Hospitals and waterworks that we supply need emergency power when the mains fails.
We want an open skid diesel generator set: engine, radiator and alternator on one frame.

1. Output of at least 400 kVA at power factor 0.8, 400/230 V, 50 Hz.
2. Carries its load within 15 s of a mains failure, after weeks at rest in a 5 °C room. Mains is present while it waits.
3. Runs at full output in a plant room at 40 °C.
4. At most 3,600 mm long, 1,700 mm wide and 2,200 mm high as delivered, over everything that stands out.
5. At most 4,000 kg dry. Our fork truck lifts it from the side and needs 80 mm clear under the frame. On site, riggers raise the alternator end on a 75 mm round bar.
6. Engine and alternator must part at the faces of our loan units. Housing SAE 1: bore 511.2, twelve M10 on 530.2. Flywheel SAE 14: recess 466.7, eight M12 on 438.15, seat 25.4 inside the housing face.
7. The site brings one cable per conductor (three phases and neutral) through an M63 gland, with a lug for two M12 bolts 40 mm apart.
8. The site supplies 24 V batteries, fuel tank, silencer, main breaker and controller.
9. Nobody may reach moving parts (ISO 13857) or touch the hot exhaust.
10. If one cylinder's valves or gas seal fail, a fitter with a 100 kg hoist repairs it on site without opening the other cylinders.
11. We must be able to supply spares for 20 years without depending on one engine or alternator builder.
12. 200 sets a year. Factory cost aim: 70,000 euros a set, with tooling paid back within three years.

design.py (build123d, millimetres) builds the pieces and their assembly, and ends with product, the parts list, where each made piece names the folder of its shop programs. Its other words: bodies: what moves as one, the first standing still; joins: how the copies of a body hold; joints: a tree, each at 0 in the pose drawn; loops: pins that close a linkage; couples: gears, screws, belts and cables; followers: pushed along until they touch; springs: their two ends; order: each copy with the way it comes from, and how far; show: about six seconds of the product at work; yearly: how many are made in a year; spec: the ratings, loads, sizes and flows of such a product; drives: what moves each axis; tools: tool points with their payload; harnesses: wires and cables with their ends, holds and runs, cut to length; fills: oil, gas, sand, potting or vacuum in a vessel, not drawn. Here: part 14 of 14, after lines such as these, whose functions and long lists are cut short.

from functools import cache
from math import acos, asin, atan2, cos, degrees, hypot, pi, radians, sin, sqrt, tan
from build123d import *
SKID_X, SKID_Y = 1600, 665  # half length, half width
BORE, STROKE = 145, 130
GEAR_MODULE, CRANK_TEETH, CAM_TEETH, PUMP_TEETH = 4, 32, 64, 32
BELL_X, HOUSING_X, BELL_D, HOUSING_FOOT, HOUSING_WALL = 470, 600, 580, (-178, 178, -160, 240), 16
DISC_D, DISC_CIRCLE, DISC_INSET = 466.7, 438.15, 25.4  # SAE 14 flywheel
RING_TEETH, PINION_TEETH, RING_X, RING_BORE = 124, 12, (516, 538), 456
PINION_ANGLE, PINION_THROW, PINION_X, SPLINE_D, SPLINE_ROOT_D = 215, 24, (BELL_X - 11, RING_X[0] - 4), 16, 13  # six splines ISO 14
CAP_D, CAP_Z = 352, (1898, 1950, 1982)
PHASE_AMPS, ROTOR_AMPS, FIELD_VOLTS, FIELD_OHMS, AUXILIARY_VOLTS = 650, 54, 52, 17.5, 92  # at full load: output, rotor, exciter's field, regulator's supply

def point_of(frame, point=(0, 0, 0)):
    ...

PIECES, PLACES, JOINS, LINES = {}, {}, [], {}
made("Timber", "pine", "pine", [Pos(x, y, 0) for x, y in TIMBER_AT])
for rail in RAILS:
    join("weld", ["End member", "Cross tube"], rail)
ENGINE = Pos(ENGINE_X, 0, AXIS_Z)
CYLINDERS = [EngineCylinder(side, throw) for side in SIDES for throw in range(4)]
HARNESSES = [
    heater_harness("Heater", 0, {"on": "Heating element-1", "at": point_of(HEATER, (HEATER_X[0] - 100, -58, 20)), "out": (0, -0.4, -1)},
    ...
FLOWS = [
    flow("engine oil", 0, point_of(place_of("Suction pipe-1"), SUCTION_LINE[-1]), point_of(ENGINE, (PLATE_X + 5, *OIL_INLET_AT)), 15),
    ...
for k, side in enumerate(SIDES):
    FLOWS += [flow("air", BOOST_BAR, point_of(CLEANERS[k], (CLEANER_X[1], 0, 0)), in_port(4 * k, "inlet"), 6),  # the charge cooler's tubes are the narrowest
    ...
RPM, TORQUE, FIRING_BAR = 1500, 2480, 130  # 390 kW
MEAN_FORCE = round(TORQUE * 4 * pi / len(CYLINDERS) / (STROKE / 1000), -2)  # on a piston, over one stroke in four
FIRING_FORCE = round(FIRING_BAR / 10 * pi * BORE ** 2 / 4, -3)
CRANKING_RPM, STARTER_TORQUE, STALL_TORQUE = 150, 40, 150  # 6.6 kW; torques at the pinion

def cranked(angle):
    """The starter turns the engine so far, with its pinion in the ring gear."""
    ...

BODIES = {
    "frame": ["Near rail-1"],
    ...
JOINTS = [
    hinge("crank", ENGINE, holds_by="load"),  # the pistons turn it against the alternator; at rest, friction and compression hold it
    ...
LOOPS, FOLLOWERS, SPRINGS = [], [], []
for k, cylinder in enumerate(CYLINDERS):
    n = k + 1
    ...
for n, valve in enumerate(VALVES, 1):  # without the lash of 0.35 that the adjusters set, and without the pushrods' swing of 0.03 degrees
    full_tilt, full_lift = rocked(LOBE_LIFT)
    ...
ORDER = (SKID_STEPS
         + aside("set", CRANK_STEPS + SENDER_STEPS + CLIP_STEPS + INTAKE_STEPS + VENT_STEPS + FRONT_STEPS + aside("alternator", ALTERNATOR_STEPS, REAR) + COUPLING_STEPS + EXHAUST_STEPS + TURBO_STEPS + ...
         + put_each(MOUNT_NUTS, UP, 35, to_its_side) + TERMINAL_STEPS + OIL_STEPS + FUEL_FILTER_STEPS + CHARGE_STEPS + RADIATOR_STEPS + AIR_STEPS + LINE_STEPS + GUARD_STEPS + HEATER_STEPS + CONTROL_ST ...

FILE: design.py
product = {
    "name": "Open skid diesel generator set, 450 kVA",
    "yearly": 200,
    "pieces": PIECES,
    "bodies": BODIES,
    "joins": JOINS,
    "joints": JOINTS,
    "loops": LOOPS,
    "followers": FOLLOWERS,
    "springs": SPRINGS,
    "couples": [
        {"follows": "camshaft", "drive": "crank", "ratio": -CRANK_TEETH / CAM_TEETH, "between": ["Cam gear-1", "Crank gear-1"]},
        {"follows": "injection pump", "drive": "camshaft", "ratio": -1, "between": ["Pump gear-1", "Pump drive gear-1"]},
        {"follows": "water pump", "drive": "crank", "between": ["Water pump rotor-1", "Crank pulley-1"], "belt": "Water belt-1"},
        {"follows": "charger", "drive": "crank", "between": ["Charger rotor-1", "Crank pulley-1"], "belt": "Charger belt-1"},
    ],
    "drives": [
        *[{"joint": f"piston {n}", "by": [f"Liner-{n}", f"Piston-{n}"], "rated": MEAN_FORCE, "peak": FIRING_FORCE, "speed": round(pi * STROKE * RPM / 60), "brake": False} for n in range(1, len(CYLINDERS) + 1)],
        {"joint": "starter pinion", "by": ["Starter shaft-1", "Starter pinion-1"], "rated": 150, "peak": 400, "speed": 300, "brake": False},
        {"joint": "starter", "by": ["Starter-1", "Starter shaft-1"], "rated": STARTER_TORQUE, "peak": STALL_TORQUE, "speed": round(6 * CRANKING_RPM * RING_TEETH / PINION_TEETH), "brake": False},
    ],
    "tools": [{"on": "Flywheel-1", "at": point_of(ENGINE, (HOUSING_X - DISC_INSET, 0, 0)), "payload_kg": 0}],
    "fills": [{"in": "Sump-1", "of": "mineral oil", "litres": 35}],
    "harnesses": HARNESSES,
    "order": ORDER,
    "show": [
        {"move": {"starter pinion": PINION_THROW}, "seconds": 0.2},
        {"move": cranked(72), "seconds": 0.8, "steady": True},
        {"move": {**cranked(108), "starter pinion": 0}, "seconds": 0.3, "steady": True},
        {"move": {"crank": 720, "near turbo": 2880, "far turbo": 2880}, "seconds": 3.4, "steady": True},
        {"move": {"heater switch": -90, "lock": 90}, "seconds": 0.4},
        {"move": {"door": 110}, "seconds": 1},
    ],
    "spec": {
        "size": [2 * SKID_X, None, CAP_Z[-1]],
        "grams": 3_070_000,  # dry: without oil and coolant
        "volts": 400, "amps": PHASE_AMPS, "hz": 50, "watts": 360_000, "ka": 5, "watts_lost": 21_000,
        "flows": FLOWS,
        "mates": [
            ["Flywheel housing-1", "SAE housing 1"], ["Adaptor-1", "SAE adaptor 1"], ["Flywheel-1", "SAE flywheel 14"], ["Coupling disc-1", "SAE disc 14"],
            ["Output bar-1", "bar end 50"], ["Long output bar-1", "bar end 50"], ["Gland panel-1", "gland hole M63"],
            ["DIN rail-1", "DIN rail"], ["Control door-1", "22 mm hole"], ["Control door-1", "cutout 48"], ["Diode carrier-1", "sink 20"],
        ],
    },
}
